**Hand-over after the visit to the carton packer**

They pack 360 x 270 x 275 mm cartons, mostly 10 kg and at most 25 kg, and two people stack them by hand. They want a collaborative palletizing robot station with its own short infeed conveyor. Our dealers know a dozen more such halls, so plan for 200 a year.

**Work**
- 30 kg at the tool face, gripper included, at 1,950 mm from the turning axis. Tool face to ISO 9409-1-50-4-M6.
- Eight 10 kg cartons a minute, placed within 5 mm. Heavy ones may go slower.
- Two pallets, 1,200 x 1,200 x 160 mm, one on each side, with 850 mm between them. Their trucks take loads up to 2.4 m high, pallet included.
- The line delivers at 640 mm above the floor, long side across. Four cartons must be able to queue.

**Site**
- The station comes in upright through a 2.0 m high door. The floor takes 700 kg, conveyor included. Drilling it is allowed.
- 230 V single phase, 32 A; air at 0.6 MPa. Cardboard dust and damp mopping: IP54.
- There is no room for a fence. The arm must notice a touch and stop, and a trapped person must be freed with main power off.
- If the air fails, the carton must stay held for 3 s, so that it can be set down.

**Dealers**
- Their fitters are electricians. They must be able to change any joint's electronics with the arm standing.
- They can sell at about €38,000, which leaves us €19,000 for parts and labour.

**Our side**
We are a machining and sheet-metal shop. There is €30,000 for tooling across the whole station. Large panels have their edges dressed by hand, so keep those few.

---

## What the top layer and the door ask

Eight layers on a pallet make 160 + 8 x 275 = 2,360 mm. Crossed layers of twelve put the farthest carton centre 1,537 mm from the turning axis. The hand sits 224 mm to the side of that axis, so the arm must span 1,521 mm in its own plane.

The cups hang 465 mm below the wrist axis. To carry a carton over its neighbours with 50 mm to spare, the wrist must rise to 2,360 + 275 + 50 + 465 = 3,150 mm.

Links of 1,000 and 945 mm give a reach of √(1,945² + 224²) = 1,958 mm.

| Way to the top layer | Result |
|---|---|
| Fixed column, shoulder at 1,940 | Just reaches the top layer with the arm straight, but stands 2,074 high and misses the door |
| Fixed column, shoulder at 1,866, the most the door allows | Needs 1,990 of arm; 1,945 is there |
| The same, with links 185 longer, so that the elbow stays as bent as with the lift | Works, but costs at least 62 N m at the shoulder and sweeps further among people |
| **Column that lifts 500, shoulder at 1,655 to 2,155** | Needs 1,817 of 1,945; stands 1,789 high with the upper arm level |

The lift wins.

## Five joints, and what each must hold

Cartons stay level, so five axes are enough. A sixth would put at least 2 kg more at the wrist, or 38 N m at the shoulder.

With the arm level, the shoulder holds about 9.81 x (30 x 1.945 + 4 x 1.945 + 24 x 1.18 + 16 x 0.5) = 1,005 N m. The terms are payload, hand, forearm and upper arm; the arm's masses are estimates.

| Joint | Needs | Motor x ratio x 0.8 | Peak |
|---|---|---|---|
| Base | turns about 170 kg m², no weight | 4.3 x 119 = 409 N m | 1,030 |
| Shoulder | 1,005 N m | 9 x 159 = 1,145 | 1,800 |
| Elbow | 358 N m from the same masses; 470 allowed for | 4.3 x 159 = 547 | 1,030 |
| Wrist | 85 N m at 5 m/s² with 25 kg hanging | 1.25 x 85 = 85 | 200 |
| Tool | turns carton and gripper, no weight | 85 | 200 |

All joints use hollow cycloidal reducers with their own output bearings. The base's bearing is rated for 1,660 N m of tilt while running. The shoulder's 1,800 N m peak exceeds that, and relies on the bearing's double rating for a moment.

Base and elbow share motor, can, shaft and board. Wrist and tool share a whole cartridge. That serves the cost target.

Each joint has a spring-applied brake and two encoders, one on the rotor and one on the output. Their difference shows a touch.

## Light links, cored housings

The upper arm is 120 x 6 aluminium tube and the forearm 90 x 5. Over the full link lengths, 30 kg bends them by about 2.6 + 1.0 = 3.6 mm at the wrist. Steel tubes of the same size would bend a third as much, but add about 120 N m at the shoulder, where 140 is spare.

At the upper tube's turned end, 1,800 N m gives 1,800,000 / 53,200 = 34 MPa, before the screw holes.

The housings are barrels with closed cable rooms and a branch to the side. Sand cores make those rooms. Dies for six shapes would not fit the tooling money.

## Air and current inside the arm

Hose, power, bus and earth run through sleeves in the hollow joints: 30 mm bore in the large ones, 16 mm in the small. Outside the arm lie only the short leads of the vacuum switches, at the gripper. Each sleeve also keeps the cables off the fast rotor shaft.

Each large drive board loses 20 W at full reach. A foil, a 4 mm plate and four posts carry it to the housing at about 2.3 K/W, a rise of 46 K.

Two 3 kW supplies feed a 72 V bus. The controller limits accelerations to hold the five axes to 2.5 kW r.m.s. and 5.7 kW peak. With 1,000 W for the lift, 120 for the conveyor and 240 for the controls, the station takes 3,860 / 230 = 17 A sustained and 7,060 / 230 = 31 A at the peak, before losses and power factor.

## The lift and its footing

Column, arm and load weigh about 181 kg, or 1,776 N. A 25 x 10 ball screw and a 1 kW servo through a 2 to 1 belt give 3.4 kN continuously.

The screw would run back under 1,776 x 0.010 / 2π = 2.8 N m. The motor's brake holds 8 N m at the screw. A second brake of 6 N m sits on the screw itself and holds if the belt breaks.

Four blocks on two rails guide the column, 192 mm apart in height. The resting moment loads each with 1,005 / 0.192 / 2 = 2.6 kN, against a rating of 26.5 kN.

I estimate that the moving arm lifts one side of the plinth by 2.6 kN. Ballast in the middle would have to be over 500 kg, which breaks the floor limit. Floor anchors through four corner blocks do it instead.

## Holding and feeding cartons

The 48 bellows cups span 258 x 309 mm, so all of them land on the carton. Two vacuum switches allow a lift only at -50 kPa. With 30 cups sealed that holds 30 x 34 x 50/60 = 850 N, against 245 N of carton.

A 10 L receiver with a non-return valve backs up the air.

The conveyor is 1,800 long; four cartons take 1,080. Guides narrow its lane from 424 to 368 mm before the stop, so the arm finds each carton within 4 mm of the same place. That alone would use up most of the 5 mm allowed. An ultrasonic sensor in the far guide therefore measures how far each stopped carton lies to the side, within 1 mm, and the arm shifts its grip by as much.

## Materials and processes at 200 a year

| Pieces | Material | Process, and what it asks |
|---|---|---|
| Joint housings | A356 | Sand cast; barrel walls 5 to 7, 3 of stock on machined bores |
| Caps, motor cans, sleeves | 6061-T6 | Turned; round forms |
| Rotor shafts | C45 | Turned; bearing seats ground |
| Link tubes | 6061-T6 | Drawn tube, ends turned, bonded and screwed |
| Adapters, tool flange | 7075-T6 | Turned and drilled |
| Arm base, bridge | 6061-T6 | Milled from plate and bar |
| Vacuum chambers | 6063-T6 | Own extrusion, with ribs where threads go |
| Column, plinth, conveyor frame | S235 | Sawn tube and laser-cut plate, welded; column seats milled and ends ground afterwards |
| Rail mounts, lift bed | S235 | Laser cut; the bed's faces and the mounts' edges ground, rail seats milled |
| Cabinet | DC01, 2 mm | Laser cut and bent; six large panels and the rear cover to dress by hand |

Reducers, motors, brakes, encoders, rails, screw, rollers and the cabinet's controls are bought. The joints' drive boards are our own, on FR4.

## Building it, and opening it again

1. Weld the plinth, build the lift on its bed, and dowel bed and rail mounts together once the column runs freely.
2. Lower the cabinet over the column and hang the controls inside.
3. Build each joint cartridge on the bench, then the arm from the base outward, threading the cables before each cap closes.
4. Anchor the station, tie the conveyor to the plinth and teach the pattern.

Four boards lie behind screwed caps, and the base's behind a 140 x 125 opening in the column. Plugs and hose part behind the boards; only at the tool joint must the hose come off at the gripper. The posts under each board stay in and keep the closed brake clamped, so the arm stays up.

## Check against the brief

- **30 kg at 1,950 mm:** met by calculation; 1,958 mm, 1,005 of 1,145 N m.
- **Tool face:** met; four M6 on 50.
- **Eight a minute:** missed until area scanners allow the full pace. Without them the hand is held to 250 mm/s, and a 90° base turn with the farthest carton takes 1,537 x π/2 / 250 = 9.7 s. At full pace it takes about 1 s of the 7.5 s; to be tested.
- **Within 5 mm:** to be tested. The blocks stand close together under a tall column, and its rocking adds to the tubes' sag. Of the carton's 4 mm of play to each side in the pick lane, the sensor in the guide leaves about 1.
- **850 mm between pallets:** met; 770.
- **2.4 m loads:** reach met; eight layers, 2,360. The arm's way down to the conveyor between two full stacks is tight, and to be tested.
- **640 mm line, four queued:** met; the rollers' tops lie at 610 + 30 = 640, and the queue takes 1,080 of 1,800.
- **2.0 m door:** met; 1,789.
- **700 kg:** probably met by the empty station. The pieces come to about 624, with 130 for the conveyor; to be weighed. Four queued cartons of 25 kg and one in the hand make it 749, so the packer must be asked whether the 700 includes goods. If it does, the queue or the station must get lighter.
- **230 V, 32 A:** not shown; 17 A sustained leaves room, but 31 A at the peak is before losses and power factor. The input currents of the supplies and the lift drive have to be worked out, and the controller's peak limit lowered if they pass 32 A.
- **IP54:** to be tested. O-rings, lip seals and gaskets are there; the column's felt wiper and the conveyor's drive, open below, are doubtful places. If they let dust or water in, the column needs a rubber lip, and the drive a motor and speed controller that are IP54 themselves.
- **Stop on touch:** to be tested at 250 mm/s, and missed at full pace. With the base at its 180°/s, the hand of the stretched arm moves at 6.2 m/s. The controller therefore holds the hand to 250 mm/s unless area scanners show that nobody is near. The stacks hide part of the arm's reach from a scanner on the plinth, so the scanners' number, places and fields have to be worked out.
- **Freeing a person:** to be tested, after an emergency stop and with the mains off. A small separate supply opens one brake at a time while the shorted motor lets the joint creep. The shoulder then sinks, which presses harder on somebody under the hand, and the lift stays braked. Whether turning the base frees such a person has to be tested too; if it doesn't, the release must be able to raise the arm or the lift, which the model can't do yet. If the mains fail or the isolator is off, a 24 V battery feeds it, the controller and the screen: 56 + 30 + 25 = 111 W, for which half of its 82 Wh lasts 22 minutes. The cabinet is full, so the battery hangs outside on the right wall. It works behind the isolator, so fitters pull its fuse before they open a joint.
- **3 s without air:** to be tested when the shop's air fails, and missed when a hose bursts inside the arm. In the first case two ejectors use 6 L/s, which leaves about 0.42 MPa, and the arm sets its carton down. At 250 mm/s, though, the hand goes only 750 mm in 3 s, and midway to the farthest carton it is 1,537 x π/4 = 1,207 mm from either end. A larger receiver must therefore hold the carton for longer; its size and place have to be worked out. In the second case the carton drops. A non-return valve between each ejector and its chamber must keep the vacuum then, with a release valve on each chamber, shut at rest, to let the carton go, and the switches must ask for more than -50 kPa, where the 18 open cups they allow would drop 25 kg after about 1 s. Whether leaky card allows that setting and then lasts 3 s has to be tested. The release valves' size has to be worked out, since each must fill a chamber of 1.7 L within the cycle, and the gripper, already at about 5 kg, must lose the valves' weight elsewhere. The arm sets its carton down when a switch opens, since stopping would leave it hanging. The model that follows doesn't yet have the area scanners, the larger receiver or the gripper's new valves and switch setting; all of them hold up its release.
- **Boards changed with the arm standing:** access provided; to be tried with a dealer's fitter.
- **Few panels dressed by hand:** partly met. The cabinet has six and a rear cover; the plinth deck, the lift's brackets and the conveyor's long guides, roller rails, belt cover and belt tray come on top.
- **€19,000 and €30,000 of tooling:** not costed; both sums have to be drawn up before release. Shared cartridges, sand castings and stock tube serve them.

One more weak spot: the cabinet door opens fully only when the left stack is gone.

design.py (build123d, millimetres) builds the pieces and their assembly, and ends with product, the parts list, where each made piece names the folder of its shop programs. Its other words: bodies: what moves as one, the first standing still; joins: how the copies of a body hold; joints: a tree, each at 0 in the pose drawn; stops: copies that meet at the end of a range; couples: gears, screws, belts and cables; cables: drawn only; order: each copy with the way it comes from, and how far; show: about six seconds of the product at work; yearly: how many are made in a year; spec: the ratings, loads, sizes and flows of such a product; drives: what moves each axis; tools: tool points with their payload; tolerances: datums, sizes and fits that matter, by piece. Part 1 of 6:

FILE: design.py
"""Five-axis palletizing cobot, 30 kg at 1950 mm, on a lifting column in a console cabinet."""

import functools
import math
from contextlib import contextmanager
from dataclasses import dataclass
from types import SimpleNamespace as Sizes

from build123d import *


# ---------------------------------------------------------------- axes and pose
# The origin lies on the floor under J1.
PLINTH_TOP, COLUMN_TOP, SHOULDER_HEIGHT = 160, 1400, 1655
UPPER_ARM, FOREARM = 1000, 945  # between the axes
UPPER_ARM_OFFSET, FOREARM_OFFSET, HAND_OFFSET = 178, -6, -224  # along the shoulder axis, from J1
LIFT_STROKE = 500
BASE_TURN, ARM_RISE, FOREARM_LEAN = 18, 31, 1.5  # degrees
PAYLOAD, BUS_VOLTS = 30, 72  # kg at the tool flange: the gripper, and a carton of 25
CARTON = (360, 270, 275)

# ---------------------------------------------------------------- materials and finishes
ALUMINIUM, CAST_ALUMINIUM, STEEL, SHEET_STEEL = "aluminium 6061-T6", "aluminium A356", "mild steel S235", "steel DC01"
SILVER, WHITE, BLACK = "#d9dadc paint", "#eeeeec paint", "#242426 paint"

# ---------------------------------------------------------------- metric screws
# Class 8.8, and 12.9 at the reducers. All but the earth screws go in with medium thread locker.
PITCH = {3: 0.5, 4: 0.7, 5: 0.8, 6: 1, 8: 1.25, 10: 1.5, 16: 2}
CLEARANCE = {3: 3.4, 4: 4.5, 5: 5.5, 6: 6.6, 8: 9, 10: 11, 16: 17.5}
HEAD = {3: 5.5, 4: 7, 5: 8.5, 6: 10, 8: 13, 10: 16, 16: 24}
COUNTERBORE = {3: 6, 4: 8, 5: 10, 6: 11, 8: 15, 10: 18}
KEY = {3: 2.5, 4: 3, 5: 4, 6: 5, 8: 6, 10: 8, 16: 14}
NUT = {4: (7, 3.2), 6: (10, 5.2), 16: (24, 14.8)}  # across flats, height
CLINCH = {4: (5.4, 7.9), 5: (6.4, 8.7)}  # shank, body
RIVET_NUT = {6: (9, 12, 15, 7), 8: (11, 14, 16, 8.5)}  # body, countersunk head, length, length of the thread
WASHER, FOOT_WASHER = (16, 8.4, 1.6), (20, 10.5, 2)  # for M8 and M10
SUNK_HEAD, SUNK_BELOW = 2.24, 0.4  # countersunk head as a multiple of the thread; its depth under the face
G_EIGHTH, G_EIGHTH_PITCH = 9.73, 0.907  # G1/8, ISO 228
GLUE_GAP, PILOT_PLAY, SEAT_PLAY, PRESS = 0.2, 0.04, 0.15, 0.02  # on the diameter
LEAD_IN = 0.5
GASKET_T, GASKET_SET = 1, 0.8  # as cut, and squeezed

UP = (Align.CENTER, Align.CENTER, Align.MIN)
DOWN = (Align.CENTER, Align.CENTER, Align.MAX)
X, Y, Z = Vector(1, 0, 0), Vector(0, 1, 0), Vector(0, 0, 1)


# ---------------------------------------------------------------- features
@dataclass
class Holes:
    """Holes of one size. Each place lies at a mouth, with z pointing out of the metal."""

    places: list
    d: float
    depth: float
    pitch: float = 0  # of a tapped hole, whose depth is the thread's
    blind: bool = False
    counterbore: tuple = ()  # diameter, depth
    countersink: float = 0
    reamed: bool = False
    screw: int = 0  # the thread that passes a clearance hole

    @property
    def core(self):
        return round(round((self.d - self.pitch) * 10 + 0.01) / 10, 1) if self.pitch else self.d

    @property
    def drilled(self):
        return self.depth + self.blind * (2 * self.pitch + self.reamed)

    @property
    def seats(self):
        sunk = self.counterbore[1] if self.counterbore else SUNK_BELOW * bool(self.countersink)
        return [place * Pos(0, 0, -sunk) for place in self.places]


def tapped(places, m, depth, blind=True, pitch=None):
    return Holes(places, m, depth, pitch or PITCH[m], blind)


def clear(places, m, depth, counterbore=0):
    return Holes(places, CLEARANCE[m], depth, counterbore=(COUNTERBORE[m], counterbore) if counterbore else (), screw=m)


def sunk(places, m, depth):
    return Holes(places, CLEARANCE[m], depth, countersink=SUNK_HEAD * m + 2 * SUNK_BELOW, screw=m)


def rivet_nut_holes(places, m, wall):
    return Holes(places, RIVET_NUT[m][0], wall, countersink=RIVET_NUT[m][1], screw=m)


def frame(origin, x, z):
    return Location(Plane(origin, x, z))


def circle(count, pcd, centre=0):
    """A bolt circle that straddles the x axis."""
    return [(x + centre, y) for x, y in (polar(pcd / 2, (k + 0.5) * 360 / count) for k in range(count))]


def grid(xs, ys):
    return [(x, y) for x in xs for y in ys]


def both(value):
    return -value, value


def row(count, pitch, middle=0):
    return [middle + (k - (count - 1) / 2) * pitch for k in range(count)]


def top(z, points):
    return [Pos(x, y, z) for x, y in points]


def under(z, points):
    return [Location((x, y, z), (180, 0, 0)) for x, y in points]


def facing(way, points):
    return [Location(Plane(point, z_dir=way)) for point in points]


def radial(count, r, axis=Location()):
    return [axis * Rot(0, 0, (k + 0.5) * 360 / count) * Pos(r, 0, 0) * Rot(0, 90, 0) for k in range(count)]


def drill(*sets):
    """Cuts sets of holes into the part that is being built."""
    for holes in sets:
        r, deep = holes.d / 2, holes.depth
        side = [(r, 0)]
        if holes.counterbore:
            wide, sunk_by = holes.counterbore
            side = [(wide / 2, 0), (wide / 2, -sunk_by), (r, -sunk_by)]
        if holes.countersink:
            side = [(holes.countersink / 2 + 0.2, 0.2), (r, r - holes.countersink / 2)]
        side += [(r, -deep), (holes.core / 2, -deep), (holes.core / 2, -holes.drilled)]
        points = list(dict.fromkeys([(0, side[0][1]), *side, (0, -holes.drilled - 0.18 * holes.core * holes.blind)]))
        cutter = Solid.revolve(Face(Wire.make_polygon([(x, 0, z) for x, z in points])), 360, Axis.Z)
        add([cutter.moved(place) for place in holes.places], mode=Mode.SUBTRACT)


def chamfered(profile):
    """The corners of a profile; a third number breaks that corner by so much."""
    points = []
    for before, here, after in zip(profile[-1:] + profile[:-1], profile, profile[1:] + profile[:1]):
        if len(here) == 2:
            points.append(here)
            continue
        for other in (before, after):
            share = here[2] / math.dist(here[:2], other[:2])
            points.append(tuple(a + (b - a) * share for a, b in zip(here[:2], other[:2])))
    return points


def outline(corners, plane=Plane.XY):
    """A sketch from its corners; a third number rounds that corner."""
    area = sum(a[0] * b[1] - a[1] * b[0] for a, b in zip(corners, corners[1:] + corners[:1]))
    with BuildSketch(plane) as sketch:
        Polygon(*[corner[:2] for corner in (corners if area > 0 else corners[::-1])], align=None)
        for radius in {corner[2] for corner in corners if len(corner) == 3}:
            spots = [corner[:2] for corner in corners if corner[2:] == (radius,)]
            fillet([v for v in sketch.vertices() if any(math.dist((v.X, v.Y), spot) < 1e-4 for spot in spots)], radius)
    return sketch.sketch


def rectangle(x0, x1, y0, y1, r=0):
    return [(x, y, r) if r else (x, y) for x, y in ((x0, y0), (x1, y0), (x1, y1), (x0, y1))]


def turn(profile, mode=Mode.ADD):
    """Revolves (radius, z) about z."""
    revolve(outline(chamfered(profile), Plane.XZ), Axis.Z, mode=mode)


def slab(corners, z0, z1, mode=Mode.ADD, plane=Plane.XY):
    extrude(outline(corners, plane.offset(z0)), z1 - z0, dir=plane.z_dir, mode=mode)


def rod(d, z0, z1, mode=Mode.ADD, at=((0, 0),)):
    with Locations(*top(min(z0, z1), at)):
        Cylinder(d / 2, abs(z1 - z0), align=UP, mode=mode)


def hexagon(flats, z0, z1, mode=Mode.ADD):
    slab([polar(flats / math.sqrt(3), 60 * k) for k in range(6)], z0, z1, mode)


def bent(path, t, r):
    """The section of a bent sheet: path is one face, and the metal lies to its left."""
    ways = [(Vector(*b) - Vector(*a)).normalized() for a, b in zip(path, path[1:])]
    near, far = [], []
    for point, before, after in zip(path, ways[:1] + ways, ways + ways[-1:]):
        inner = Vector(*point) + Z.cross(before + after) * (t / (1 + before.dot(after)))
        left = before.cross(after).Z
        radii = [(r + t,), (r,)] if left > 1e-6 else [(r,), (r + t,)] if left < -1e-6 else [(), ()]
        near.append((*point, *radii[0]))
        far.append((inner.X, inner.Y, *radii[1]))
    return near + far[::-1]


def lead_in_bore(mouth, d, depth):
    """A bore with a lead-in."""
    add(mouth * turned([(0, 0), (d / 2 + LEAD_IN, 0), (d / 2, -LEAD_IN), (d / 2, -depth), (0, -depth)]), mode=Mode.SUBTRACT)


def ring(outer, inner, z0, z1, edge=0.3):
    with BuildPart() as part:
        turn([(inner / 2, z0, edge), (outer / 2, z0, edge), (outer / 2, z1, edge), (inner / 2, z1, edge)])
    return part.part


SLOT_TRAVEL = 2  # of a dowel that only clocks, along the line to the pilot or the dowel that centres


def slot_outline(place, dowel):
    with BuildSketch() as sketch:
        SlotCenterToCenter(SLOT_TRAVEL, dowel[0])
    return sketch.sketch.moved(place)


def slot_depth(dowel):
    return dowel[1] / 2 + 1


def dowel_slots(places, dowel):
    """Each place lies at a mouth, with x along the slot and z pointing out of the metal."""
    for place in places:
        extrude(slot_outline(place, dowel), -slot_depth(dowel), mode=Mode.SUBTRACT)


def turned(profile, holes=()):
    with BuildPart() as part:
        turn(profile)
        if holes:
            drill(*holes)
    return part.part


def plate(corners, t, holes=(), windows=()):
    with BuildPart() as part:
        slab(corners, 0, t)
        for window in windows:
            slab(window, 0, t, Mode.SUBTRACT)
        if holes:
            drill(*holes)
    return part.part


def box_section(w, h, wall, r, length, holes=()):
    """A hollow section along z, from z = 0."""
    with BuildPart() as part:
        slab(rectangle(*both(w / 2), *both(h / 2), r), 0, length)
        slab(rectangle(*both(w / 2 - wall), *both(h / 2 - wall), r - wall), 0, length, Mode.SUBTRACT)
        if holes:
            drill(*holes)
    return part.part


# ---------------------------------------------------------------- the list of pieces
PIECES = {}


def rounded(vector):
    return [round(v, 4) + 0.0 for v in vector]


def spot(place, x=0, y=0, z=0):
    return (place * Pos(x, y, z)).position


def way_of(place, way=Z):
    return spot(place, *way) - place.position


def threads(*sets):
    return [{"male": False, "d": h.d, "pitch": h.pitch, "from": rounded(p.position), "to": rounded(spot(p, z=-h.depth))} for h in sets if h.pitch for p in h.places]


def thread(male, d, z0, z1, pitch=None):
    return [{"male": male, "d": d, "pitch": pitch or PITCH[d], "from": [0, 0, z0], "to": [0, 0, z1]}]


def made(name, material, finish, holes=()):
    PIECES[name] = {"folder": name.lower().replace(" ", "_"), "material": material, "finish": finish}
    if threads(*holes):
        PIECES[name]["threads"] = threads(*holes)
    return lambda make: make


def bought(name, what, material, finish, grams, screwed=(), **words):
    PIECES[name] = {"bought": what, "material": material, "finish": finish, "grams": grams, **words}
    if screwed:
        PIECES[name]["threads"] = list(screwed)
    return lambda make: make


# ---------------------------------------------------------------- standard parts
def make_screw(m, length):
    with BuildPart() as part:
        turn([(0, -length), (m / 2, -length, 0.1 * m), (m / 2, 0), (HEAD[m] / 2, 0), (HEAD[m] / 2, m, 0.08 * m), (0, m)])
        hexagon(KEY[m], 0.45 * m, m, Mode.SUBTRACT)
    return part.part


def make_countersunk_screw(m, length):
    with BuildPart() as part:
        turn([(0, -length), (m / 2, -length, 0.1 * m), (m / 2, (1 - SUNK_HEAD) * m / 2), (SUNK_HEAD * m / 2, 0), (0, 0)])
        hexagon(0.63 * m, -0.42 * m, 0, Mode.SUBTRACT)
    return part.part


def make_set_screw(m, length):
    with BuildPart() as part:
        turn([(0, -length), (m / 2, -length, 0.12 * m), (m / 2, 0), (0, 0)])
        hexagon(m / 2, -0.4 * length, 0, Mode.SUBTRACT)
    return part.part


def hex_nut(d, flats, height):
    with BuildPart() as part:
        hexagon(flats, 0, height)
        rod(d, 0, height, Mode.SUBTRACT)
    return part.part


def make_nut(m):
    return hex_nut(m, *NUT[m])


def make_clinch_nut(m):
    shank, body = CLINCH[m]
    return turned([(m / 2, -0.9), (shank / 2, -0.9), (shank / 2, 0), (body / 2, 0), (body / 2, 2), (m / 2, 2)])


def make_rivet_nut(m):
    """Its neck folds to a collar behind the wall when it is set"""
    body, head, length, threaded = RIVET_NUT[m]
    neck = m / 2 + 0.5
    return turned([(neck, 0), (head / 2, 0), (body / 2, (body - head) / 2), (body / 2, -length, 0.4), (m / 2, -length), (m / 2, threaded - length), (neck, threaded - length)])


for m, (_, _, length, threaded) in RIVET_NUT.items():
    bought(f"Rivet nut M{m}", f"blind rivet nut M{m}, countersunk head, sheet 1.5-4.5, steel", "zinc steel", "zinc steel", m - 2.5, thread(False, m, threaded - length, -length))


def make_washer(sizes):
    return ring(*sizes[:2], 0, sizes[2], 0.05)


LUG_T, LUG = 1, (6, 12, 26, 6.5)  # thread, ring, length, barrel
ANGLED_LUGS = {"Large": (4, 9, 12, 6.5), "Forearm": (4, 9, 8, 4), "Small": (3, 7, 8, 4)}
for name, wire, grams in (("Large", 10, 2.5), ("Forearm", 1.5, 1.2), ("Small", 1.5, 0.9)):
    bought(f"{name} ring terminal", f"crimp ring terminal M{ANGLED_LUGS[name][0]}, angled, to {wire} mm2, with a toothed ring", "copper", "tin", grams)


def lug(m, eye, barrel_d, barrel_axis, start, end):
    with BuildPart() as part:
        rod(eye, 0, LUG_T)
        slab(rectangle(0, eye, *both(0.38 * barrel_d)), 0, LUG_T)
        with Locations(barrel_axis):
            rod(barrel_d, start, end)
            rod(0.7 * barrel_d, start + 4, end, Mode.SUBTRACT)
        rod(m + 0.4, 0, LUG_T, Mode.SUBTRACT)
    return part.part


@bought("Ring terminal", f"crimp ring terminal M{LUG[0]}, to 10 mm2, with a toothed ring", "copper", "tin", 3)
def make_ring_terminal():
    m, eye, length, barrel_d = LUG
    return lug(m, eye, barrel_d, frame((0, 0, barrel_d / 2 + 0.1), Y, X), eye - 2, length)


def make_angled_terminal(name):
    m, eye, length, barrel_d = ANGLED_LUGS[name]
    return lug(m, eye, barrel_d, Pos(eye, 0), 0, length)


GROMMET_HOLE, GROMMET_WALL = 40, 8


@bought("Grommet", f"rubber grommet for a {GROMMET_HOLE} mm hole, {GROMMET_HOLE} x 32, {GROMMET_WALL} mm panel", "rubber", "black rubber", 10)
def make_grommet():
    r, flange = GROMMET_HOLE / 2, 2.2
    return turned([(16, flange, 1), (r + 4, flange, 1), (r + 4, 0), (r, 0), (r, -GROMMET_WALL), (r + 4, -GROMMET_WALL), (r + 4, -GROMMET_WALL - flange, 1), (16, -GROMMET_WALL - flange, 1)])


def make_dowel(d, length):
    return turned([(0, 0), (d / 2, 0, 0.1 * d), (d / 2, length, 0.1 * d), (0, length)])


DIAMOND_PLAY, DIAMOND_LAND, DIAMOND_WIDTH = 0.03, 0.25, 0.75  # on the head's diameter; its two lands, and its width between the reliefs, as shares of the diameter


def make_diamond_pin(d, length):
    """Its round half is pressed in. Its head bears on two lands, across x, and gives 0.06 either way along x, where the pilot lies."""
    shank, head, middle, land, relief = (d + PRESS) / 2, (d - DIAMOND_PLAY) / 2, length / 2, DIAMOND_LAND * d / 2, DIAMOND_WIDTH * d / 2
    with BuildPart() as part:
        turn([(0, 0), (shank, 0, 0.1 * d), (shank, middle), (head, middle), (head, length, 0.1 * d), (0, length)])
        for side in both(1):
            flank = [(side * land, math.sqrt(head ** 2 - land ** 2)), (side * land, d), (side * d, d)]
            slab([(side * relief, 0), *flank, *((x, -y) for x, y in flank[::-1])], middle, length, Mode.SUBTRACT)
    return part.part


def make_o_ring(bore, cord):
    with BuildPart() as part:
        Torus((bore + cord) / 2, cord / 2)
    return part.part


# ================================================================ joint cartridges
# z = 0 is the reducer's seat. The output looks to +z; motor, brake, encoders and board follow toward -z.
LARGE = Sizes(
    name="Large", can=132, body_depth=34, can_flange=6, bore=36, input_shaft=44, input_d=54, input_end=-42, input_pcd=45, input_m=4, input_screw=12, web=6,
    stack_front=-45, stack=25, winding=6.5, wall=-80, back=-93, bearing=(60, 78, 10), shaft_bore=53, flats=57, ring_seat=56,
    brake_d=124, brake_h=24, brake_flange=4, disc_d=96, brake_grams=(1150, 70), post_pcd=112, post_m=4, post_flats=10, post_thread=10, post=30, upper_flats=7, upper_post=20, upper_thread=12,
    spreader=4, foil=0.5, sleeve=34, sleeve_bore=30, sleeve_spigot=33, sleeve_seat=(16, 30), sleeve_bearing=(35, 44, 5), retainer_t=6,
    board_d=130, board_hole=38, motor_ring=74, output_ring=56, plate_ring=62, arm=11, lead=3.5, lead_pitch=8, lead_notch=(28, 4.5), lead_flat=4.4, brake_lead=3, pin_hole=3,
    heads=((0, 32), (0, -25)), power="XT90, 2 poles, 40 A, 90 A peak", power_pins=(11, 4.8), power_pitch=12,
    plugs={"power": (48, 12, 10.5, 21, 36), "bus": (53, -19, 12, 14, 9), "motor": (-52, 0, 14, 24, 30), "brake": (0, 57, 8, 8, 7)},  # x, y, length, width, height
)
SMALL = Sizes(
    name="Small", can=76, body_depth=25, can_flange=4, bore=21, input_shaft=26, input_d=33, input_end=-31, input_pcd=27, input_m=3, input_screw=8, web=4,
    stack_front=-34, stack=18, winding=5, wall=-59, back=-70, bearing=(40, 52, 7), shaft_bore=33, flats=37, ring_seat=36,
    brake_d=74, brake_h=16, brake_flange=2.5, disc_d=56, brake_grams=(250, 12), post_pcd=66, post_m=3, post_flats=5.5, post_thread=8, post=25, upper_flats=5.5, upper_post=12, upper_thread=6,
    spreader=0, foil=0, sleeve=19.4, sleeve_bore=16, sleeve_spigot=18.4, sleeve_seat=(9, 19), sleeve_bearing=(20, 27, 4), retainer_t=5,
    board_d=75, board_hole=22, motor_ring=48, output_ring=36, plate_ring=34, arm=8, lead=1.8, lead_pitch=4, lead_notch=(14, 2.5), lead_flat=2.3, brake_lead=2, pin_hole=1.6,
    heads=((0, 21), (0, -15.5)), power="XT30, 2 poles, 15 A, 30 A peak", power_pins=(5, 2), power_pitch=5.6,
    plugs={"power": (28.5, 9.5, 5.2, 10.2, 17), "bus": (30.5, -10, 7, 10, 6), "motor": (-31, 0, 8, 13, 17), "brake": (0, 32.5, 7, 6, 6)},
)
BOARD_T, HEAD_GAP, HEAD_SIZE, RING_T, SPIGOT, UNIT_GAP, WINDING_INSET = 1.6, 0.4, (10, 6, 5.6), 5, 4, 0.45, 2.8
FLOAT, SCREW_FLAT, RETAINER_PLAY = 0.8, 0.5, 0.02  # axial room behind the rotor's bearing and its encoder ring; depth of the flat on a sleeve; round the sleeve's bearing
for kit in (LARGE, SMALL):
    kit.post_foot = kit.back - kit.brake_flange
    kit.board = kit.post_foot - kit.post - kit.spreader - kit.foil
    kit.ring_end = kit.board + HEAD_SIZE[2] + HEAD_GAP
    kit.output_ring_z = kit.board - BOARD_T - HEAD_SIZE[2] - HEAD_GAP
    kit.retainer = kit.board - BOARD_T - kit.upper_post
    kit.retainer_back = kit.retainer - kit.retainer_t
    kit.sleeve_end = kit.retainer_back - 0.5
    kit.edge = kit.can / 2 - kit.lead_flat  # brake and board are flat at -x and +y, so that their leads pass the narrowest seat
    kit.posts = circle(4, kit.post_pcd)
    kit.pins = {"power": (row(2, kit.power_pins[0]), kit.power_pins[1]), "motor": (row(3, kit.lead_pitch), kit.pin_hole), "bus": (row(4, 2), 0.8), "brake": (row(2, 2.5), 0.8)}  # along y; hole
    # The supply comes in at one power socket and goes on from the other, so that each link has a lead of its own.
    kit.sockets = [(use, x + dx, y) for use, (x, y, *_) in kit.plugs.items() for dx in row(1 + (use == "power"), kit.power_pitch)]

# Each brake slips under its reducer's peak: 1750, 950, 710 and 190 N m at shoulder, elbow, base and wrist, against 1005 and 470 N m of weight on the first two.
# The tilting moments are the reducers' running ratings, and they bear twice that for a moment: the base carries 1005 N m at rest, 1410 in a brake stop and 1800 at the shoulder's peak.
SHOULDER_DRIVE = Sizes(
    kit=LARGE, od=190, flange=15, pcd=175, count=12, m=8, screw=35, body=152, can=160, out_z=32, out_d=140, out_pcd=112, out_count=12, out_m=10, out_screw=30, out_web=14, dowel=(8, 20),
    stator=150, air=116, rotor_bore=98, poles=42, ratio=159, torque=9, peak=1800, efficiency=0.8, brake=11,
    reducer="cycloidal reducer, hollow input shaft, 190 x 74, 159 to 1, 1150 N m, 1800 N m peak, tilting moment 2200 N m, bore 36", grams=(6300, 2900, 360),
    motor="frameless torque motor 150 x 25, bore 98, 9 N m, 25 N m peak, wound for 3200 rpm at 72 V, 36 A, 0.08 ohm", motor_grams=(1500, 620),
)
BASE_DRIVE = Sizes(  # J1
    kit=LARGE, od=160, flange=14, pcd=147, count=12, m=6, screw=30, body=122, can=LARGE.can, out_z=30, out_d=114, out_pcd=90, out_count=12, out_m=8, out_screw=25, out_web=12, dowel=(8, 20),
    stator=115, air=87, rotor_bore=72, poles=28, ratio=119, torque=4.3, peak=1030, efficiency=0.8, brake=6,
    reducer="cycloidal reducer, hollow input shaft, 160 x 72, 119 to 1, 600 N m, 1030 N m peak, tilting moment 1660 N m, bore 36", grams=(3900, 1750, 350),
    motor="frameless torque motor 115 x 25, bore 72, 4.3 N m, 12 N m peak, wound for 4000 rpm at 72 V, 24 A, 0.12 ohm", motor_grams=(920, 367),
)
WRIST_DRIVE = Sizes(  # J4 and J5
    kit=SMALL, od=90, flange=8, pcd=83, count=12, m=3, screw=18, body=70, can=SMALL.can, out_z=19, out_d=62, out_pcd=46, out_count=8, out_m=4, out_screw=16, out_web=9.6, dowel=(4, 10),
    stator=70, air=52, rotor_bore=42, poles=20, ratio=85, torque=1.25, peak=200, efficiency=0.8, brake=2.2,
    reducer="cycloidal reducer, hollow input shaft, 90 x 50, 85 to 1, 90 N m, 200 N m peak, tilting moment 280 N m, bore 21", grams=(900, 300, 75),
    motor="frameless torque motor 70 x 18, bore 42, 1.25 N m, 3.5 N m peak, wound for 3000 rpm at 72 V, 400 W, 7 A, 0.9 ohm", motor_grams=(230, 85),
)
for name, j in (("Shoulder", SHOULDER_DRIVE), ("Large", BASE_DRIVE), ("Small", WRIST_DRIVE)):
    kit = j.kit
    j.name, j.gear, j.bolts, j.out_bolts = name, name, circle(j.count, j.pcd), circle(j.out_count, j.out_pcd)
    j.thread = j.screw - j.flange - kit.can_flange + 2 * PITCH[j.m]
    j.stack_back = kit.stack_front - kit.stack
    j.lead_x = WINDING_INSET + kit.lead - j.stator / 2  # the phases leave the end face of the rear winding head
    j.notch, j.notch_floor = rectangle(-j.can / 2 - 3 * kit.lead, j.lead_x + kit.lead, *both(kit.lead_notch[0] / 2), kit.lead_notch[1]), kit.wall + 0.5
    j.flange_holes = clear(top(j.flange, j.bolts), j.m, j.flange)
    j.output_holes = [tapped(top(j.out_z, j.out_bolts), j.out_m, j.out_screw - j.out_web + 2 * PITCH[j.out_m]), Holes(top(j.out_z, [(j.out_pcd / 2, 0)]), j.dowel[0], j.dowel[1] / 2)]
    j.input_holes = [tapped(under(kit.input_end, circle(6, kit.input_pcd)), kit.input_m, kit.input_screw - kit.web + 1, blind=False)]
    j.can_holes = [
        clear(top(0, j.bolts), j.m, kit.can_flange),
        tapped(under(kit.back, kit.posts), kit.post_m, kit.post_thread - kit.brake_flange + 2 * PITCH[kit.post_m]),
    ]
    j.shaft_holes = [clear(under(kit.input_end - kit.web, circle(6, kit.input_pcd)), kit.input_m, kit.web)]
# J3 has the base's cartridge with a higher ratio: it holds 470 N m with the forearm level.
ELBOW_DRIVE = Sizes(**vars(BASE_DRIVE) | {"gear": "Elbow", "ratio": 159, "reducer": BASE_DRIVE.reducer.replace("119", "159")})


def make_reducer_case(j):
    kit, seal, nose = j.kit, j.kit.input_shaft / 2 + UNIT_GAP, j.out_z - SPIGOT - 1
    return turned([
        (seal, -kit.body_depth), (j.body / 2, -kit.body_depth, 0.8), (j.body / 2, 0), (j.od / 2, 0, 0.5), (j.od / 2, j.flange, 0.5), (j.body / 2 - 1, j.flange),
        (j.body / 2 - 1, nose, 0.5), (j.out_d / 2 + UNIT_GAP, nose), (j.out_d / 2 + UNIT_GAP, 2), (seal, 2)], [j.flange_holes])


def make_reducer_output(j):
    seal, seat, floor = j.kit.input_shaft / 2 + UNIT_GAP, (j.kit.sleeve_spigot + PILOT_PLAY) / 2, j.kit.sleeve_seat[0]
    return turned([(seal, 2.3), (j.out_d / 2, 2.3), (j.out_d / 2, j.out_z, 0.5), (seat, j.out_z, 0.5), (seat, floor), (seal, floor)], j.output_holes)


def make_reducer_input(j):
    kit, tip = j.kit, j.kit.sleeve_seat[0] - 0.5
    return turned([
        (kit.bore / 2, kit.input_end), (kit.input_d / 2, kit.input_end, 0.3), (kit.input_d / 2, -kit.body_depth - 0.4),
        (kit.input_shaft / 2, -kit.body_depth - 0.4), (kit.input_shaft / 2, tip), (kit.bore / 2, tip)], j.input_holes)


def make_stator(j):
    front, back, r0, r1, head = j.kit.stack_front, j.stack_back, j.air / 2, j.stator / 2, j.kit.winding
    return turned([
        (r0, front), (r0 + 1, front), (r0 + 1, front + head, 1.5), (r1 - WINDING_INSET, front + head, 1.5), (r1 - WINDING_INSET, front), (r1, front),
        (r1, back), (r1 - WINDING_INSET, back), (r1 - WINDING_INSET, back - head, 1.5), (r0 + 1, back - head, 1.5), (r0 + 1, back), (r0, back)])


def make_rotor(j):
    with BuildPart() as part:
        rod(j.air - 1.2, j.stack_back, j.kit.stack_front)
        rod(j.rotor_bore, j.stack_back, j.kit.stack_front, Mode.SUBTRACT)
        with Locations((0, 0, j.stack_back)), PolarLocations(j.air / 2, j.poles):  # gaps between the magnets
            Box(4, 1, j.kit.stack, align=UP, mode=Mode.SUBTRACT)
    return part.part


def can_profile(j):
    """One chucking bores the reducer's pilot, the stator's seat and the bearing's seat. The bearing finds its own depth, clear of the lip."""
    kit, (bore, bearing, width) = j.kit, j.kit.bearing
    pilot, seat, lip = (j.body + PILOT_PLAY) / 2, (j.stator + 0.05) / 2, bearing / 2 - 2
    mouth = [(pilot, 0, 0.5), (pilot, -kit.body_depth - 1), (seat, -kit.body_depth - 1, 0.4)] if j.body > j.stator else [(seat, 0, 0.5)]
    return [
        *mouth, (seat, j.stack_back), (seat - 1.8, j.stack_back), (seat - 1.8, kit.wall), ((bearing + 0.03) / 2, kit.wall, 0.5),
        ((bearing + 0.03) / 2, kit.wall - width - FLOAT), (lip, kit.wall - width - FLOAT), (lip, kit.back, 0.3), ((j.can - SEAT_PLAY) / 2, kit.back, 1),
        ((j.can - SEAT_PLAY) / 2, -kit.can_flange), (j.od / 2, -kit.can_flange, 0.3), (j.od / 2, 0, 0.3)]


def motor_can(j):
    """A notch opens its rear wall. The stator's leads go through it ahead of the stator, and get their plug afterwards.
    They lie in the notch and along the flats of brake and board, with the plug trailing, while the can slides into its seat."""
    with BuildPart() as part:
        turn(can_profile(j))
        slab(j.notch, j.kit.back, j.notch_floor, Mode.SUBTRACT)
        drill(*j.can_holes)
    return part.part


def rotor_shaft_profile(j):
    """The bearing's seat is ground to m5. The encoder's ring is slid to a gauge that lies on the board's posts, and bonded there."""
    kit, (bore, _, width) = j.kit, j.kit.bearing
    front, socket, seat = kit.input_end + 2.5, (kit.input_d + PILOT_PLAY) / 2, (j.rotor_bore - 0.04) / 2
    shoulder = [(seat, j.stack_back, 0.5), (bore / 2 + 2.5, j.stack_back), (bore / 2 + 2.5, kit.wall)] if seat > bore / 2 + 3 else [(seat, kit.wall, 0.3)]
    return [
        (socket, front, 0.3), (seat + 2, front, 0.3), (seat + 2, kit.stack_front), (seat, kit.stack_front), *shoulder,
        ((bore + PRESS) / 2, kit.wall), ((bore + PRESS) / 2, kit.wall - width - 0.5), (bore / 2 - 0.25, kit.wall - width - 1.5), (bore / 2 - 0.25, kit.ring_end + RING_T + FLOAT),
        ((kit.ring_seat - 0.04) / 2, kit.ring_end + RING_T + FLOAT), ((kit.ring_seat - 0.04) / 2, kit.ring_end, 0.3), (kit.shaft_bore / 2, kit.ring_end, 0.3),
        (kit.shaft_bore / 2, kit.input_end - kit.web), (kit.bore / 2, kit.input_end - kit.web), (kit.bore / 2, kit.input_end), (socket, kit.input_end)]


def rotor_shaft(j):
    kit = j.kit
    with BuildPart() as part:
        turn(rotor_shaft_profile(j))
        for side in both(1):  # two flats drive the brake disc
            slab(rectangle(side * kit.flats / 2, side * kit.brake_d, *both(kit.brake_d)), kit.ring_end, kit.post_foot + 1, Mode.SUBTRACT)
        drill(*j.shaft_holes)
    return part.part


def make_bearing_ring(sizes, outer):
    bore, od, width = sizes
    middle, land = (bore + od) / 2, (od - bore) * 0.03
    return ring(od, middle + land, -width, 0) if outer else ring(middle - land, bore, -width, 0)


def lead_flats(kit, z0, z1, side=1):
    """side: -1 on the pieces that lie face down."""
    slab(rectangle(-kit.edge, kit.can, -side * kit.can, side * kit.edge), z0, z1, Mode.INTERSECT)


def make_brake(kit):
    """Pressure plate, armature and magnet; the posts of the board clamp its flange."""
    end, slot, r, bore = kit.back - kit.brake_h, kit.post_foot - kit.brake_flange - 0.4, kit.brake_d / 2, kit.bearing[0] / 2 + 1
    with BuildPart() as part:
        turn([(bore, kit.back), (r, kit.back), (r, end, 1), (bore, end), (bore, slot), (kit.disc_d / 2 + 1, slot), (kit.disc_d / 2 + 1, kit.post_foot), (bore, kit.post_foot)])
        with Locations((0, 0, end)), PolarLocations(kit.post_pcd / 2 + kit.post_flats * 0.35, 4, 45):
            Box(kit.post_flats * 1.9, kit.post_flats * 1.6, kit.post_foot - end, align=UP, mode=Mode.SUBTRACT)
        lead_flats(kit, end, kit.back)
        drill(clear(top(kit.back, kit.posts), kit.post_m, kit.brake_flange))
    return part.part


def make_brake_disc(kit):
    z0, z1 = kit.post_foot - kit.brake_flange - 0.2, kit.post_foot - 0.2
    with BuildPart() as part:
        rod(kit.disc_d, z0, z1)
        with BuildSketch(Plane.XY.offset(z0)):
            Circle(kit.bearing[0] / 2 - 0.2)
            Rectangle(kit.flats + 0.1, kit.disc_d, mode=Mode.INTERSECT)
        extrude(amount=z1 - z0, mode=Mode.SUBTRACT)
    return part.part


def make_post(m, flats, length, male):
    with BuildPart() as part:
        hexagon(flats, 0, length)
        rod(m, -male, 0)
        rod(m, length - 2.5 * m, length, Mode.SUBTRACT)
    return part.part


def board_holes(kit):
    pins = [Holes(top(BOARD_T, [(x, pin - y) for pin in kit.pins[use][0]]), kit.pins[use][1], BOARD_T) for use, x, y in kit.sockets]
    return [Holes(top(BOARD_T, [(0, 0)]), kit.board_hole, BOARD_T), Holes(top(BOARD_T, kit.posts), kit.post_m + 0.3, BOARD_T), *pins]


def drive_board(kit):
    with BuildPart() as part:
        rod(kit.board_d, 0, BOARD_T)
        lead_flats(kit, 0, BOARD_T, -1)
        drill(*board_holes(kit))
    return part.part


# The large boards lose 20 W at full reach. Vias beside their transistors pass it through a foil to a plate, and four thick posts to the can and the housing: 2.3 K/W.
def heat_sheet(kit, t):
    """It has windows for the read head and for the pins of the sockets; those for power and brake are open to the rim."""
    pins = {use: (kit.plugs[use][:2], hole + 6, ys[-1] - ys[0] + hole + 6) for use, (ys, hole) in kit.pins.items()}
    (x, y), w, h = pins["power"]
    windows = [pins["motor"], pins["bus"], ((x + kit.power_pitch, y), w + 3 * kit.power_pitch, h), (kit.heads[0], HEAD_SIZE[0] + 4, HEAD_SIZE[1] + 3), ((0, kit.edge), 10, 22)]
    with BuildPart() as part:
        rod(kit.board_d, 0, t)
        lead_flats(kit, 0, t)
        rod(kit.board_hole + 2, 0, t, Mode.SUBTRACT)
        for (x, y), w, h in windows:
            slab(rectangle(*row(2, w, x), *row(2, h, y), 2), 0, t, Mode.SUBTRACT)
        drill(clear(top(t, kit.posts), kit.post_m, t))
    return part.part


def retainer_holes(kit):
    return clear(top(kit.retainer_t, kit.posts), kit.post_m, kit.retainer_t)


def retainer_blank(kit):
    """A spider behind the encoder; the cables are tied to its arms."""
    with BuildPart() as part:
        with BuildSketch():
            Circle(kit.plate_ring / 2)
            for angle in both(45):
                SlotCenterToCenter(kit.post_pcd, kit.arm, angle)
        extrude(amount=kit.retainer_t)
        drill(retainer_holes(kit))
    return part.part


def retainer(kit):
    """Its hub carries the bearing of the sleeve, which goes in from the encoder's side as far as a lip."""
    _, od, width = kit.sleeve_bearing
    with BuildPart() as part:
        add(retainer_blank(kit))
        rod(od - 2, 0, kit.retainer_t, Mode.SUBTRACT)
        lead_in_bore(Rot(180, 0, 0), od + RETAINER_PLAY, width)
    return part.part


def sleeve_profile(kit):
    """The spigot is bonded into the reducer's output, up to its shoulder. The rear end carries the encoder's ring and runs in the retainer's bearing."""
    (shoulder, front), bore, journal, step_z = kit.sleeve_seat, kit.sleeve_bore / 2, (kit.sleeve_bearing[0] - 0.01) / 2, kit.board
    return [
        (bore, kit.sleeve_end, 0.8), (journal, kit.sleeve_end, 0.3), (journal, step_z), (kit.sleeve / 2, step_z + 1), (kit.sleeve / 2, shoulder),
        (kit.sleeve_spigot / 2, shoulder), (kit.sleeve_spigot / 2, front, 0.3), (bore, front, 0.5)]


def sleeve_flat(kit):
    """Its distance from the axis, and its ends."""
    return kit.sleeve_bearing[0] / 2 - SCREW_FLAT, row(2, 4, kit.output_ring_z - RING_T / 2)


def sleeve(kit):
    distance, ends = sleeve_flat(kit)
    with BuildPart() as part:
        turn(sleeve_profile(kit))
        slab(rectangle(*both(kit.sleeve), -kit.sleeve, -distance), *ends, Mode.SUBTRACT)
    return part.part


def make_connector(kit, use):
    """A keyed socket with its plug in it; that of the bus takes two. A power plug is threaded through the sleeve first, before hose, bus and earth."""
    _, _, length, width, height = kit.plugs[use]
    count = 1 + (use == "bus")
    with BuildPart() as part:
        slab(rectangle(*both(length / 2), *both(width / 2)), 0, 0.55 * height)
        for x in row(count, length / count):
            slab(rectangle(*row(2, length / count - 0.8, x), *both(width / 2 - 0.7), 0.8), 0, height)
            slab(rectangle(*row(2, 1, x), width / 2 - 1, width / 2), 0, 0.9 * height)  # key and latch
        rod(kit.pins[use][1] - 0.25, -BOARD_T - 1, 0, at=grid([0], kit.pins[use][0]))
    return part.part


FUSE_L = 48


@bought("Wrist fuse", "in-line holder with a fuse 6.3 x 32, 15 A, 250 V DC, fast", "PBT", "black plastic", 9)
def make_wrist_fuse():
    """It lies in the plus core of the wrist's lead, right after the elbow's socket; the minus core, which passes beside it, ends on it too"""
    return turned([(0, 0), (6.5, 0, 2), (6.5, 22), (7, 22), (7, 30), (6.5, 30), (6.5, FUSE_L, 2), (0, FUSE_L)])


def make_read_head():
    return plate(rectangle(*both(HEAD_SIZE[0] / 2), *both(HEAD_SIZE[1] / 2), 0.5), HEAD_SIZE[2])


def make_motor_encoder_ring(kit):
    return ring(kit.motor_ring, kit.ring_seat, 0, RING_T)


def ring_screw(kit):
    return tapped(facing(-Y, [(0, -kit.output_ring / 2, RING_T / 2)]), 3, (kit.output_ring - kit.sleeve_bearing[0]) / 2 + 0.5, False)


def make_output_encoder_ring(kit):
    """A set screw holds it at a feeler's gap from its head, on the sleeve's flat, so that it goes back in its place when the board is changed."""
    with BuildPart() as part:
        add(ring(kit.output_ring, kit.sleeve_bearing[0] + 0.01, 0, RING_T))
        drill(ring_screw(kit))
    return part.part


@made("Shoulder motor can", ALUMINIUM, "aluminium", SHOULDER_DRIVE.can_holes)
def make_shoulder_motor_can():
    return motor_can(SHOULDER_DRIVE)


@made("Large motor can", ALUMINIUM, "aluminium", BASE_DRIVE.can_holes)
def make_large_motor_can():
    return motor_can(BASE_DRIVE)


@made("Small motor can", ALUMINIUM, "aluminium", WRIST_DRIVE.can_holes)
def make_small_motor_can():
    return motor_can(WRIST_DRIVE)


@made("Shoulder rotor shaft", "steel C45", "blackened steel")
def make_shoulder_rotor_shaft():
    return rotor_shaft(SHOULDER_DRIVE)


@made("Large rotor shaft", "steel C45", "blackened steel")
def make_large_rotor_shaft():
    return rotor_shaft(BASE_DRIVE)


@made("Small rotor shaft", "steel C45", "blackened steel")
def make_small_rotor_shaft():
    return rotor_shaft(WRIST_DRIVE)


@made("Large cable sleeve", ALUMINIUM, "aluminium")
def make_large_cable_sleeve():
    return sleeve(LARGE)


@made("Small cable sleeve", ALUMINIUM, "aluminium")
def make_small_cable_sleeve():
    return sleeve(SMALL)


@made("Large drive board", "FR4", "green")
def make_large_drive_board():
    return drive_board(LARGE)


@made("Small drive board", "FR4", "green")
def make_small_drive_board():
    return drive_board(SMALL)


@made("Heat spreader", "aluminium 1050-H14", "aluminium")
def make_heat_spreader():
    return heat_sheet(LARGE, LARGE.spreader)


@made("Thermal foil", "silicone", "grey rubber")
def make_thermal_foil():
    """A filled, glass-reinforced grade of 2 W/mK"""
    return heat_sheet(LARGE, LARGE.foil)


@made("Large cable retainer", "aluminium 5052-H32", "aluminium")
def make_large_cable_retainer():
    return retainer(LARGE)


@made("Small cable retainer", "aluminium 5052-H32", "aluminium")
def make_small_cable_retainer():
    return retainer(SMALL)


for j in (SHOULDER_DRIVE, BASE_DRIVE, ELBOW_DRIVE, WRIST_DRIVE):
    bought(f"{j.gear} reducer case", j.reducer, "alloy steel", "grey steel", j.grams[0])
    bought(f"{j.gear} reducer output", j.reducer, "bearing steel", "bright steel", j.grams[1], threads(*j.output_holes))
    bought(f"{j.gear} reducer input", j.reducer, "alloy steel", "bright steel", j.grams[2], threads(*j.input_holes))
    brake_name = f"spring-applied holding brake {j.brake} N m, hollow, {j.kit.brake_d} x {j.kit.brake_h}, 72 V coil, 0.3 A to open, 0.15 A to hold"
    bought(f"{j.name} brake", brake_name, "steel", "zinc steel", j.kit.brake_grams[0])
    bought(f"{j.name} brake disc", brake_name, "friction lining on steel", "brown", j.kit.brake_grams[1])
    bought(f"{j.name} stator", j.motor, "laminated silicon steel and potted copper", "copper", j.motor_grams[0])
    bought(f"{j.name} rotor", j.motor, "steel ring with neodymium magnets", "nickel", j.motor_grams[1])
for kit, amps, grams in ((LARGE, 60, (52, 50, 62, 50, 8, 14)), (SMALL, 20, (17, 15, 28, 26, 3, 2))):
    bearing_name = "thin section bearing {} x {} x {}, radial".format(*kit.bearing)
    bought(f"{kit.name} bearing outer ring", bearing_name, "bearing steel", "ground steel", grams[0])
    bought(f"{kit.name} bearing inner ring", bearing_name, "bearing steel", "ground steel", grams[1])
    for side in ("outer", "inner"):
        bought(f"{kit.name} sleeve bearing {side} ring", "thin section bearing {} x {} x {}, radial".format(*kit.sleeve_bearing), "bearing steel", "ground steel", grams[4])
    bought(f"{kit.name} motor encoder ring", f"magnetic encoder ring {kit.motor_ring} x {kit.ring_seat}, axial track", "stainless steel 420", "black steel", grams[2])
    bought(f"{kit.name} output encoder ring", f"magnetic encoder ring {kit.output_ring} x {kit.sleeve_bearing[0]}, axial absolute track, 20 bit", "stainless steel 420", "black steel", grams[3], threads(ring_screw(kit)))
    for name, flats, length, male in (("board post", kit.post_flats, kit.post, kit.post_thread), ("retainer post", kit.upper_flats, kit.upper_post, kit.upper_thread)):
        metal, finish, density = ("aluminium", "aluminium", 0.0023) if flats >= 10 else ("brass", "nickel", 0.007)
        bought(f"{kit.name} {name}", f"hexagon standoff M{kit.post_m} x {length}, {flats} across flats, male and female", metal, finish, round(length * flats ** 2 * density, 1),
               thread(True, kit.post_m, 0, -male) + thread(False, kit.post_m, length, length - 2.5 * kit.post_m))
    bought(f"{kit.name} power connector", f"keyed board socket with plug, {kit.power}", "PA6", "yellow plastic", grams[5])
    for use, poles, rating, finish in (("bus", 4, 2, "white"), ("motor", 3, amps, "green"), ("brake", 2, 2, "white")):
        kind = "twin board socket, bridged inside, with two latching plugs" if use == "bus" else "board socket with latching plug"
        bought(f"{kit.name} {use} connector", f"keyed {kind}, {poles} poles, {rating} A, {kit.plugs[use][3]} wide", "PA6", f"{finish} plastic", max(1, rating // 6))
bought("Read head", "magnetic encoder read head for board mounting, 3.3 V, SPI", "PBT", "black plastic", 1)


# ================================================================ arm
# A housing's mouth is z = 0, on the joint's axis. Its barrel runs to -z and lies eccentric, away from its branch, which points to +x.
# shell and room: rows (z, eccentricity, radius). branch and branch_room: (x, radius).
UPPER_TUBE, FORE_TUBE, STOCK = (120, 6, 119), (90, 5, 89), 3  # diameter, wall and turned ends; machining stock
SEAM, RIM, CAP_SPIGOT, CORD, WEB_HOLE = 1, 10, 8, 2, 44
BASE_TOP, BASE_SEAT, BASE_SPIGOT, ADAPTER_D, ADAPTER_T = 1520, 1495, (175, 171), 170, 24
WRIST_ADAPTER_D, WRIST_ADAPTER_T = 91.5, 18

SHOULDER = Sizes(
    name="Shoulder", drive=SHOULDER_DRIVE, r=118, ecc=16, length=211, wall=7, at=96, rim=22, cap=(12, 5, 5, 0), cap_m=4, cap_inset=15, fins=12, seat=22, seal=BASE_SPIGOT[0],
    shell=[(0, 0, 101), (-2, 0, 101), (-16, 16, 118)], room=[(-22, 16, 111)],
    branch=[(0, 94), (134, 94)], branch_room=[(0, 80), (134, 80)], socket=(ADAPTER_D, ADAPTER_T), fix=(12, 8, 25, [12]),
)
ROOT = Sizes(
    name="Upper arm root", link=SHOULDER_DRIVE, r=111, ecc=11, length=225, wall=6, at=81, rim=22, cap=(14, 6, 10, 2.5), cap_m=4, cap_inset=15, fins=0, seal=SHOULDER_DRIVE.od,
    shell=[(0, 0, 101), (-2, 0, 101), (-22, 11, 111)], room=[(-53, 11, 105)],
    branch=[(0, 80), (122, 80), (142, 66), (160, 66)], branch_room=[(104, 53), (160, 53)], socket=(UPPER_TUBE[2] + GLUE_GAP, 54), fix=(8, 6, 12, [10]),
)
ARM_HEAD = Sizes(
    name="Upper arm head", link=ELBOW_DRIVE, r=92, ecc=6, length=174, wall=6, at=78, rim=22, cap=(14, 6, 10, 2.5), cap_m=4, cap_inset=15, fins=0, seal=ELBOW_DRIVE.od,
    shell=[(0, 0, 85.5), (-2, 0, 85.5), (-12, 6, 92)], room=[(-49, 6, 86)],
    branch=[(0, 75), (108, 75), (130, 66), (148, 66)], branch_room=[(88, 53), (148, 53)], socket=(UPPER_TUBE[2] + GLUE_GAP, 54), fix=(8, 6, 12, [10]),
)
ELBOW = Sizes(
    name="Elbow", drive=ELBOW_DRIVE, r=98, ecc=9, length=206, wall=7, at=105, rim=22, cap=(12, 5, 5, 0), cap_m=4, cap_inset=15, fins=10, seat=18,
    shell=[(0, 0, 86), (-8, 0, 86), (-48, 9, 98)], room=[(-18, 2, 82), (-50, 9, 91)],
    branch=[(0, 88), (96, 76), (106, 63), (114, 55), (124, 52), (148, 52)], branch_room=[(0, 76), (88, 66), (96, 40), (148, 40)], socket=(FORE_TUBE[2] + GLUE_GAP, 46), fix=(8, 5, 12, [10]),
)
WRIST = Sizes(
    name="Wrist", drive=WRIST_DRIVE, r=63, ecc=12, length=172, wall=5, at=100, rim=14, cap=(9, 3, 5, 1.5), cap_m=3, cap_inset=9, fins=0, seat=13,
    shell=[(0, 0, 50), (-38, 0, 50), (-44, 12, 63)], room=[(-13, 0, 44.5), (-43, 0, 44.5), (-49, 12, 58)],
    branch=[(0, 50), (63, 50), (65, 52), (122, 52)], branch_room=[(0, 40), (122, 40)], socket=(FORE_TUBE[2] + GLUE_GAP, 50), fix=(8, 5, 12, [10]),
)
HAND = Sizes(
    name="Hand", drive=WRIST_DRIVE, r=52, ecc=4, length=153, wall=5, at=78, rim=10, cap=(7, 2, 2, 0), cap_m=3, cap_inset=6, fins=0, seat=13, seal=WRIST_DRIVE.od,
    shell=[(0, 0, 46.5), (-1, 0, 46.5), (-6, 4, 52)], room=[(-13, 4, 47)],
    branch=[(0, 50), (117, 50)], branch_room=[(0, 42), (117, 42)], socket=(WRIST_ADAPTER_D + PILOT_PLAY, 36), fix=(8, 4, 12, [27]),
)
HOUSINGS = (SHOULDER, ROOT, ARM_HEAD, ELBOW, WRIST, HAND)
FIN_PITCH, FIN_GAP, FIN_DEPTH = 8, 4, 3
ELBOW_FLAT = (2, 178)  # on the barrel's outer side: its depth, and its end from the mouth
PRY_NOTCH, ZERO_MARK = (10, 2, 6), (3, 1, 1.2)  # width, depth, and reach from the edge
CORD_SET, ROOT_EARTH = 0.85, (-80, 0)  # the share of an O-ring's cord that is left
# Behind each turning seam a lip seal is stretched on the base's spigot or on the can's flange, and runs greased in a rebate of the next housing
SEAL, SEAL_REBATE, SEAL_GRIP, LIP_SET = (2.5, 4), 3.5, 0.3, 0.2  # height and width; depth; on the diameter; on the radius

for h in HOUSINGS:  # all screws and inside sizes
    h.end = h.cap[0] - h.length  # the cap's joint
    h.groove = h.r - h.rim - 1.5
    h.opening = h.groove + CORD_SET * CORD
    h.reach, h.collar = h.branch[-1]
    h.branch_axis = frame((0, 0, -h.at), Y, X)
    h.cap_face = Location((-h.ecc, 0, h.end), (180, 0, 0))
    h.cap_bolts = circle(4, 2 * (h.r - h.cap_inset))
    h.pry_notches = [h.cap_face * frame((0, s * h.r, 0), Y * s, Z) for s in both(1)]
    h.marks = [frame((0, h.shell[0][2], 0), Y, Z)]  # they meet across each seam at the joint's zero
    h.branch_end = h.branch_axis * Location((0, 0, h.reach), (0, 0, 90))
    h.branch_marks = [frame((h.reach, -h.collar, -h.at), -Y, X)] * (h in (SHOULDER, HAND))
    h.grooves = [k * FIN_PITCH for k in range(h.fins)]
    h.cap_sunk = h.cap[3] + h.cap_m + 0.4
    h.cap_screw = 12 if h.cap_m == 4 else 8
    count, m, _, (setback,) = h.fix
    h.branch_holes = sunk(radial(count, h.collar, h.branch_axis * Pos(0, 0, h.reach - setback)), m, h.collar - h.socket[0] / 2 + 1)
    h.holes = [tapped(under(h.end, [(x - h.ecc, y) for x, y in h.cap_bolts]), h.cap_m, h.cap_screw - h.cap[0] + h.cap_sunk + 2 * PITCH[h.cap_m]), h.branch_holes]
    h.cap_holes = [clear(top(h.cap[0], h.cap_bolts), h.cap_m, h.cap[0], h.cap_sunk)]
    rebate = [(h.seal + 2 * SEAL[0], SEAL_REBATE)] if hasattr(h, "seal") else []
    h.mouth_rebate, h.branch_rebate = (rebate, []) if hasattr(h, "link") else ([], rebate)
    if hasattr(h, "drive"):
        j = h.drive
        h.bores = [(j.can, h.seat + 2)]
        h.holes.append(tapped(top(0, j.bolts), j.m, j.thread))
    else:
        j = h.link
        floor = j.kit.can_flange + j.out_z - SEAM
        h.bores = [(j.od + 2, floor - SPIGOT), (j.out_d + PILOT_PLAY, floor)]
        spot_face = -floor - j.out_web - h.room[0][0] + 1
        h.web_holes = clear(under(h.room[0][0] - 1, j.out_bolts), j.out_m, j.out_web + spot_face, spot_face)
        h.holes += [h.web_holes, Holes(top(-floor, [(j.out_pcd / 2, 0)]), j.dowel[0], j.dowel[1] / 2 + 0.5, blind=True, reamed=True)]
ROOT_EARTH_HOLE = tapped(under(ROOT.room[0][0], [ROOT_EARTH]), 6, -ROOT.room[0][0] - ROOT.bores[0][1], False)
ROOT.holes.append(ROOT_EARTH_HOLE)


def notches(places, sizes):
    """Each place lies on an edge, with x pointing off it and z out of the face. A cutter of the notch's width leaves its end round."""
    width, depth, reach = sizes
    with BuildSketch(Plane.XY.offset(-depth), mode=Mode.PRIVATE) as sketch, Locations((width - reach, 0)):
        SlotOverall(2 * width, width)
    cutter = Solid.extrude(sketch.sketch.face(), (0, 0, depth + 1))
    if places:
        add([cutter.moved(place) for place in places], mode=Mode.SUBTRACT)


def barrel(rows):
    """Cylinders, and leaning cones where the rows differ."""
    with BuildPart() as part:
        for (z0, e0, r0), (z1, e1, r1) in zip(rows, rows[1:]):
            if (e0, r0) == (e1, r1):
                rod(2 * r0, z1, z0, at=[(-e0, 0)])
                continue
            for z, e, r in ((z0, e0, r0), (z1, e1, r1)):
                with BuildSketch(Plane((-e, 0, z), -X, Z)):
                    Circle(r)
            loft(ruled=True)
    return part.part


def branch(h, rows):
    return h.branch_axis * Rot(0, 0, 90) * turned([(0, rows[0][0]), *((r, x) for x, r in rows), (0, rows[-1][0])])


@functools.cache
def housing_skin(name):
    h = next(h for h in HOUSINGS if h.name == name)
    with BuildPart() as part:
        add(barrel([*h.shell, (h.end, h.ecc, h.r)]))
        if h is ELBOW:
            depth, end = ELBOW_FLAT
            slab([(depth - h.r, 0), (depth - h.r, -end), (-depth - h.r, -end - 2 * depth), (-depth - h.r, 0)], *both(h.r), Mode.SUBTRACT, Plane.YZ)
        add(branch(h, h.branch))
    return part.part


@functools.cache
def housing_room(name):
    """What the sand core leaves hollow."""
    h = next(h for h in HOUSINGS if h.name == name)
    z0, _, r = h.room[0]
    with BuildPart() as part:
        add(barrel([*h.room, (h.end + RIM + h.rim - h.wall, h.ecc, h.r - h.wall), (h.end + RIM, h.ecc, h.opening - STOCK), (h.end, h.ecc, h.opening - STOCK)]))
        add(branch(h, h.branch_room))
        add(branch(h, [(h.reach - h.socket[1] + STOCK, h.socket[0] / 2 - STOCK + 0.5), (h.reach, h.socket[0] / 2 - STOCK + 0.5)]))
        if hasattr(h, "drive"):
            rod(h.bores[0][0] - 2 * STOCK, z0 - 1, 0)
        else:
            rod(h.bores[0][0] - 2 * STOCK, STOCK - h.bores[0][1], 0)
            rod(WEB_HOLE, z0 - 1, 0)
            with BuildSketch(Plane.YZ):  # cable way from the barrel to the tube, behind the web
                with Locations((0, -h.at)):
                    Circle(h.branch_room[0][1] - 2)
                with Locations((0, z0 - 2)):
                    Rectangle(2 * h.r, 2 * h.r, align=(Align.CENTER, Align.MAX), mode=Mode.INTERSECT)
            extrude(amount=h.branch_room[0][0] + 1)
    return part.part


def housing(h):
    with BuildPart() as part:
        add(housing_skin(h.name))
        add(housing_room(h.name), mode=Mode.SUBTRACT)
        for face, steps in ((Location(), h.mouth_rebate + h.bores), (h.branch_end, h.branch_rebate + [h.socket])):
            mouth = 0
            for d, depth in steps:
                lead_in_bore(face * Pos(0, 0, -mouth), d, depth - mouth)
                mouth = depth
        lead_in_bore(h.cap_face, 2 * h.opening, RIM + STOCK + 2)
        notches(h.pry_notches, PRY_NOTCH)
        notches(h.marks + h.branch_marks, ZERO_MARK)
        drill(*h.holes)
    return part.part


def cap_profile(h):
    t, edge, slope, recess = h.cap
    spigot, floor = h.opening - 0.05, t - recess - 3 - (FIN_DEPTH + 1) * bool(h.fins)
    face = [(h.r - edge * 1.7, t), (h.r - edge * 1.7, t - recess), (0, t - recess)] if recess else [(0, t)]
    return [
        (0, floor), (spigot - 4, floor), (spigot - 4, -CAP_SPIGOT, 0.5), (spigot, -CAP_SPIGOT, 0.8), (spigot, -5.2), (h.groove, -5.2), (h.groove, -2.2), (spigot, -2.2),
        (spigot, 0), (h.r, 0, 0.5), (h.r, t - slope), (h.r - edge, t), *face]


def cap(h):
    with BuildPart() as part:
        turn(cap_profile(h))
        if h.fins:
            with Locations(*top(h.cap[0], grid(h.grooves, [0]))):
                Box(FIN_GAP, 2 * h.r, FIN_DEPTH, align=DOWN, mode=Mode.SUBTRACT)
        drill(*h.cap_holes)
    return part.part


for h in HOUSINGS:
    made(f"{h.name} housing", CAST_ALUMINIUM, SILVER, h.holes)
    made(f"{h.name} cap", ALUMINIUM, SILVER)


def make_shoulder_housing():
    return housing(SHOULDER)


def make_upper_arm_root_housing():
    return housing(ROOT)


def make_upper_arm_head_housing():
    return housing(ARM_HEAD)


def make_elbow_housing():
    return housing(ELBOW)


def make_wrist_housing():
    return housing(WRIST)


def make_hand_housing():
    return housing(HAND)
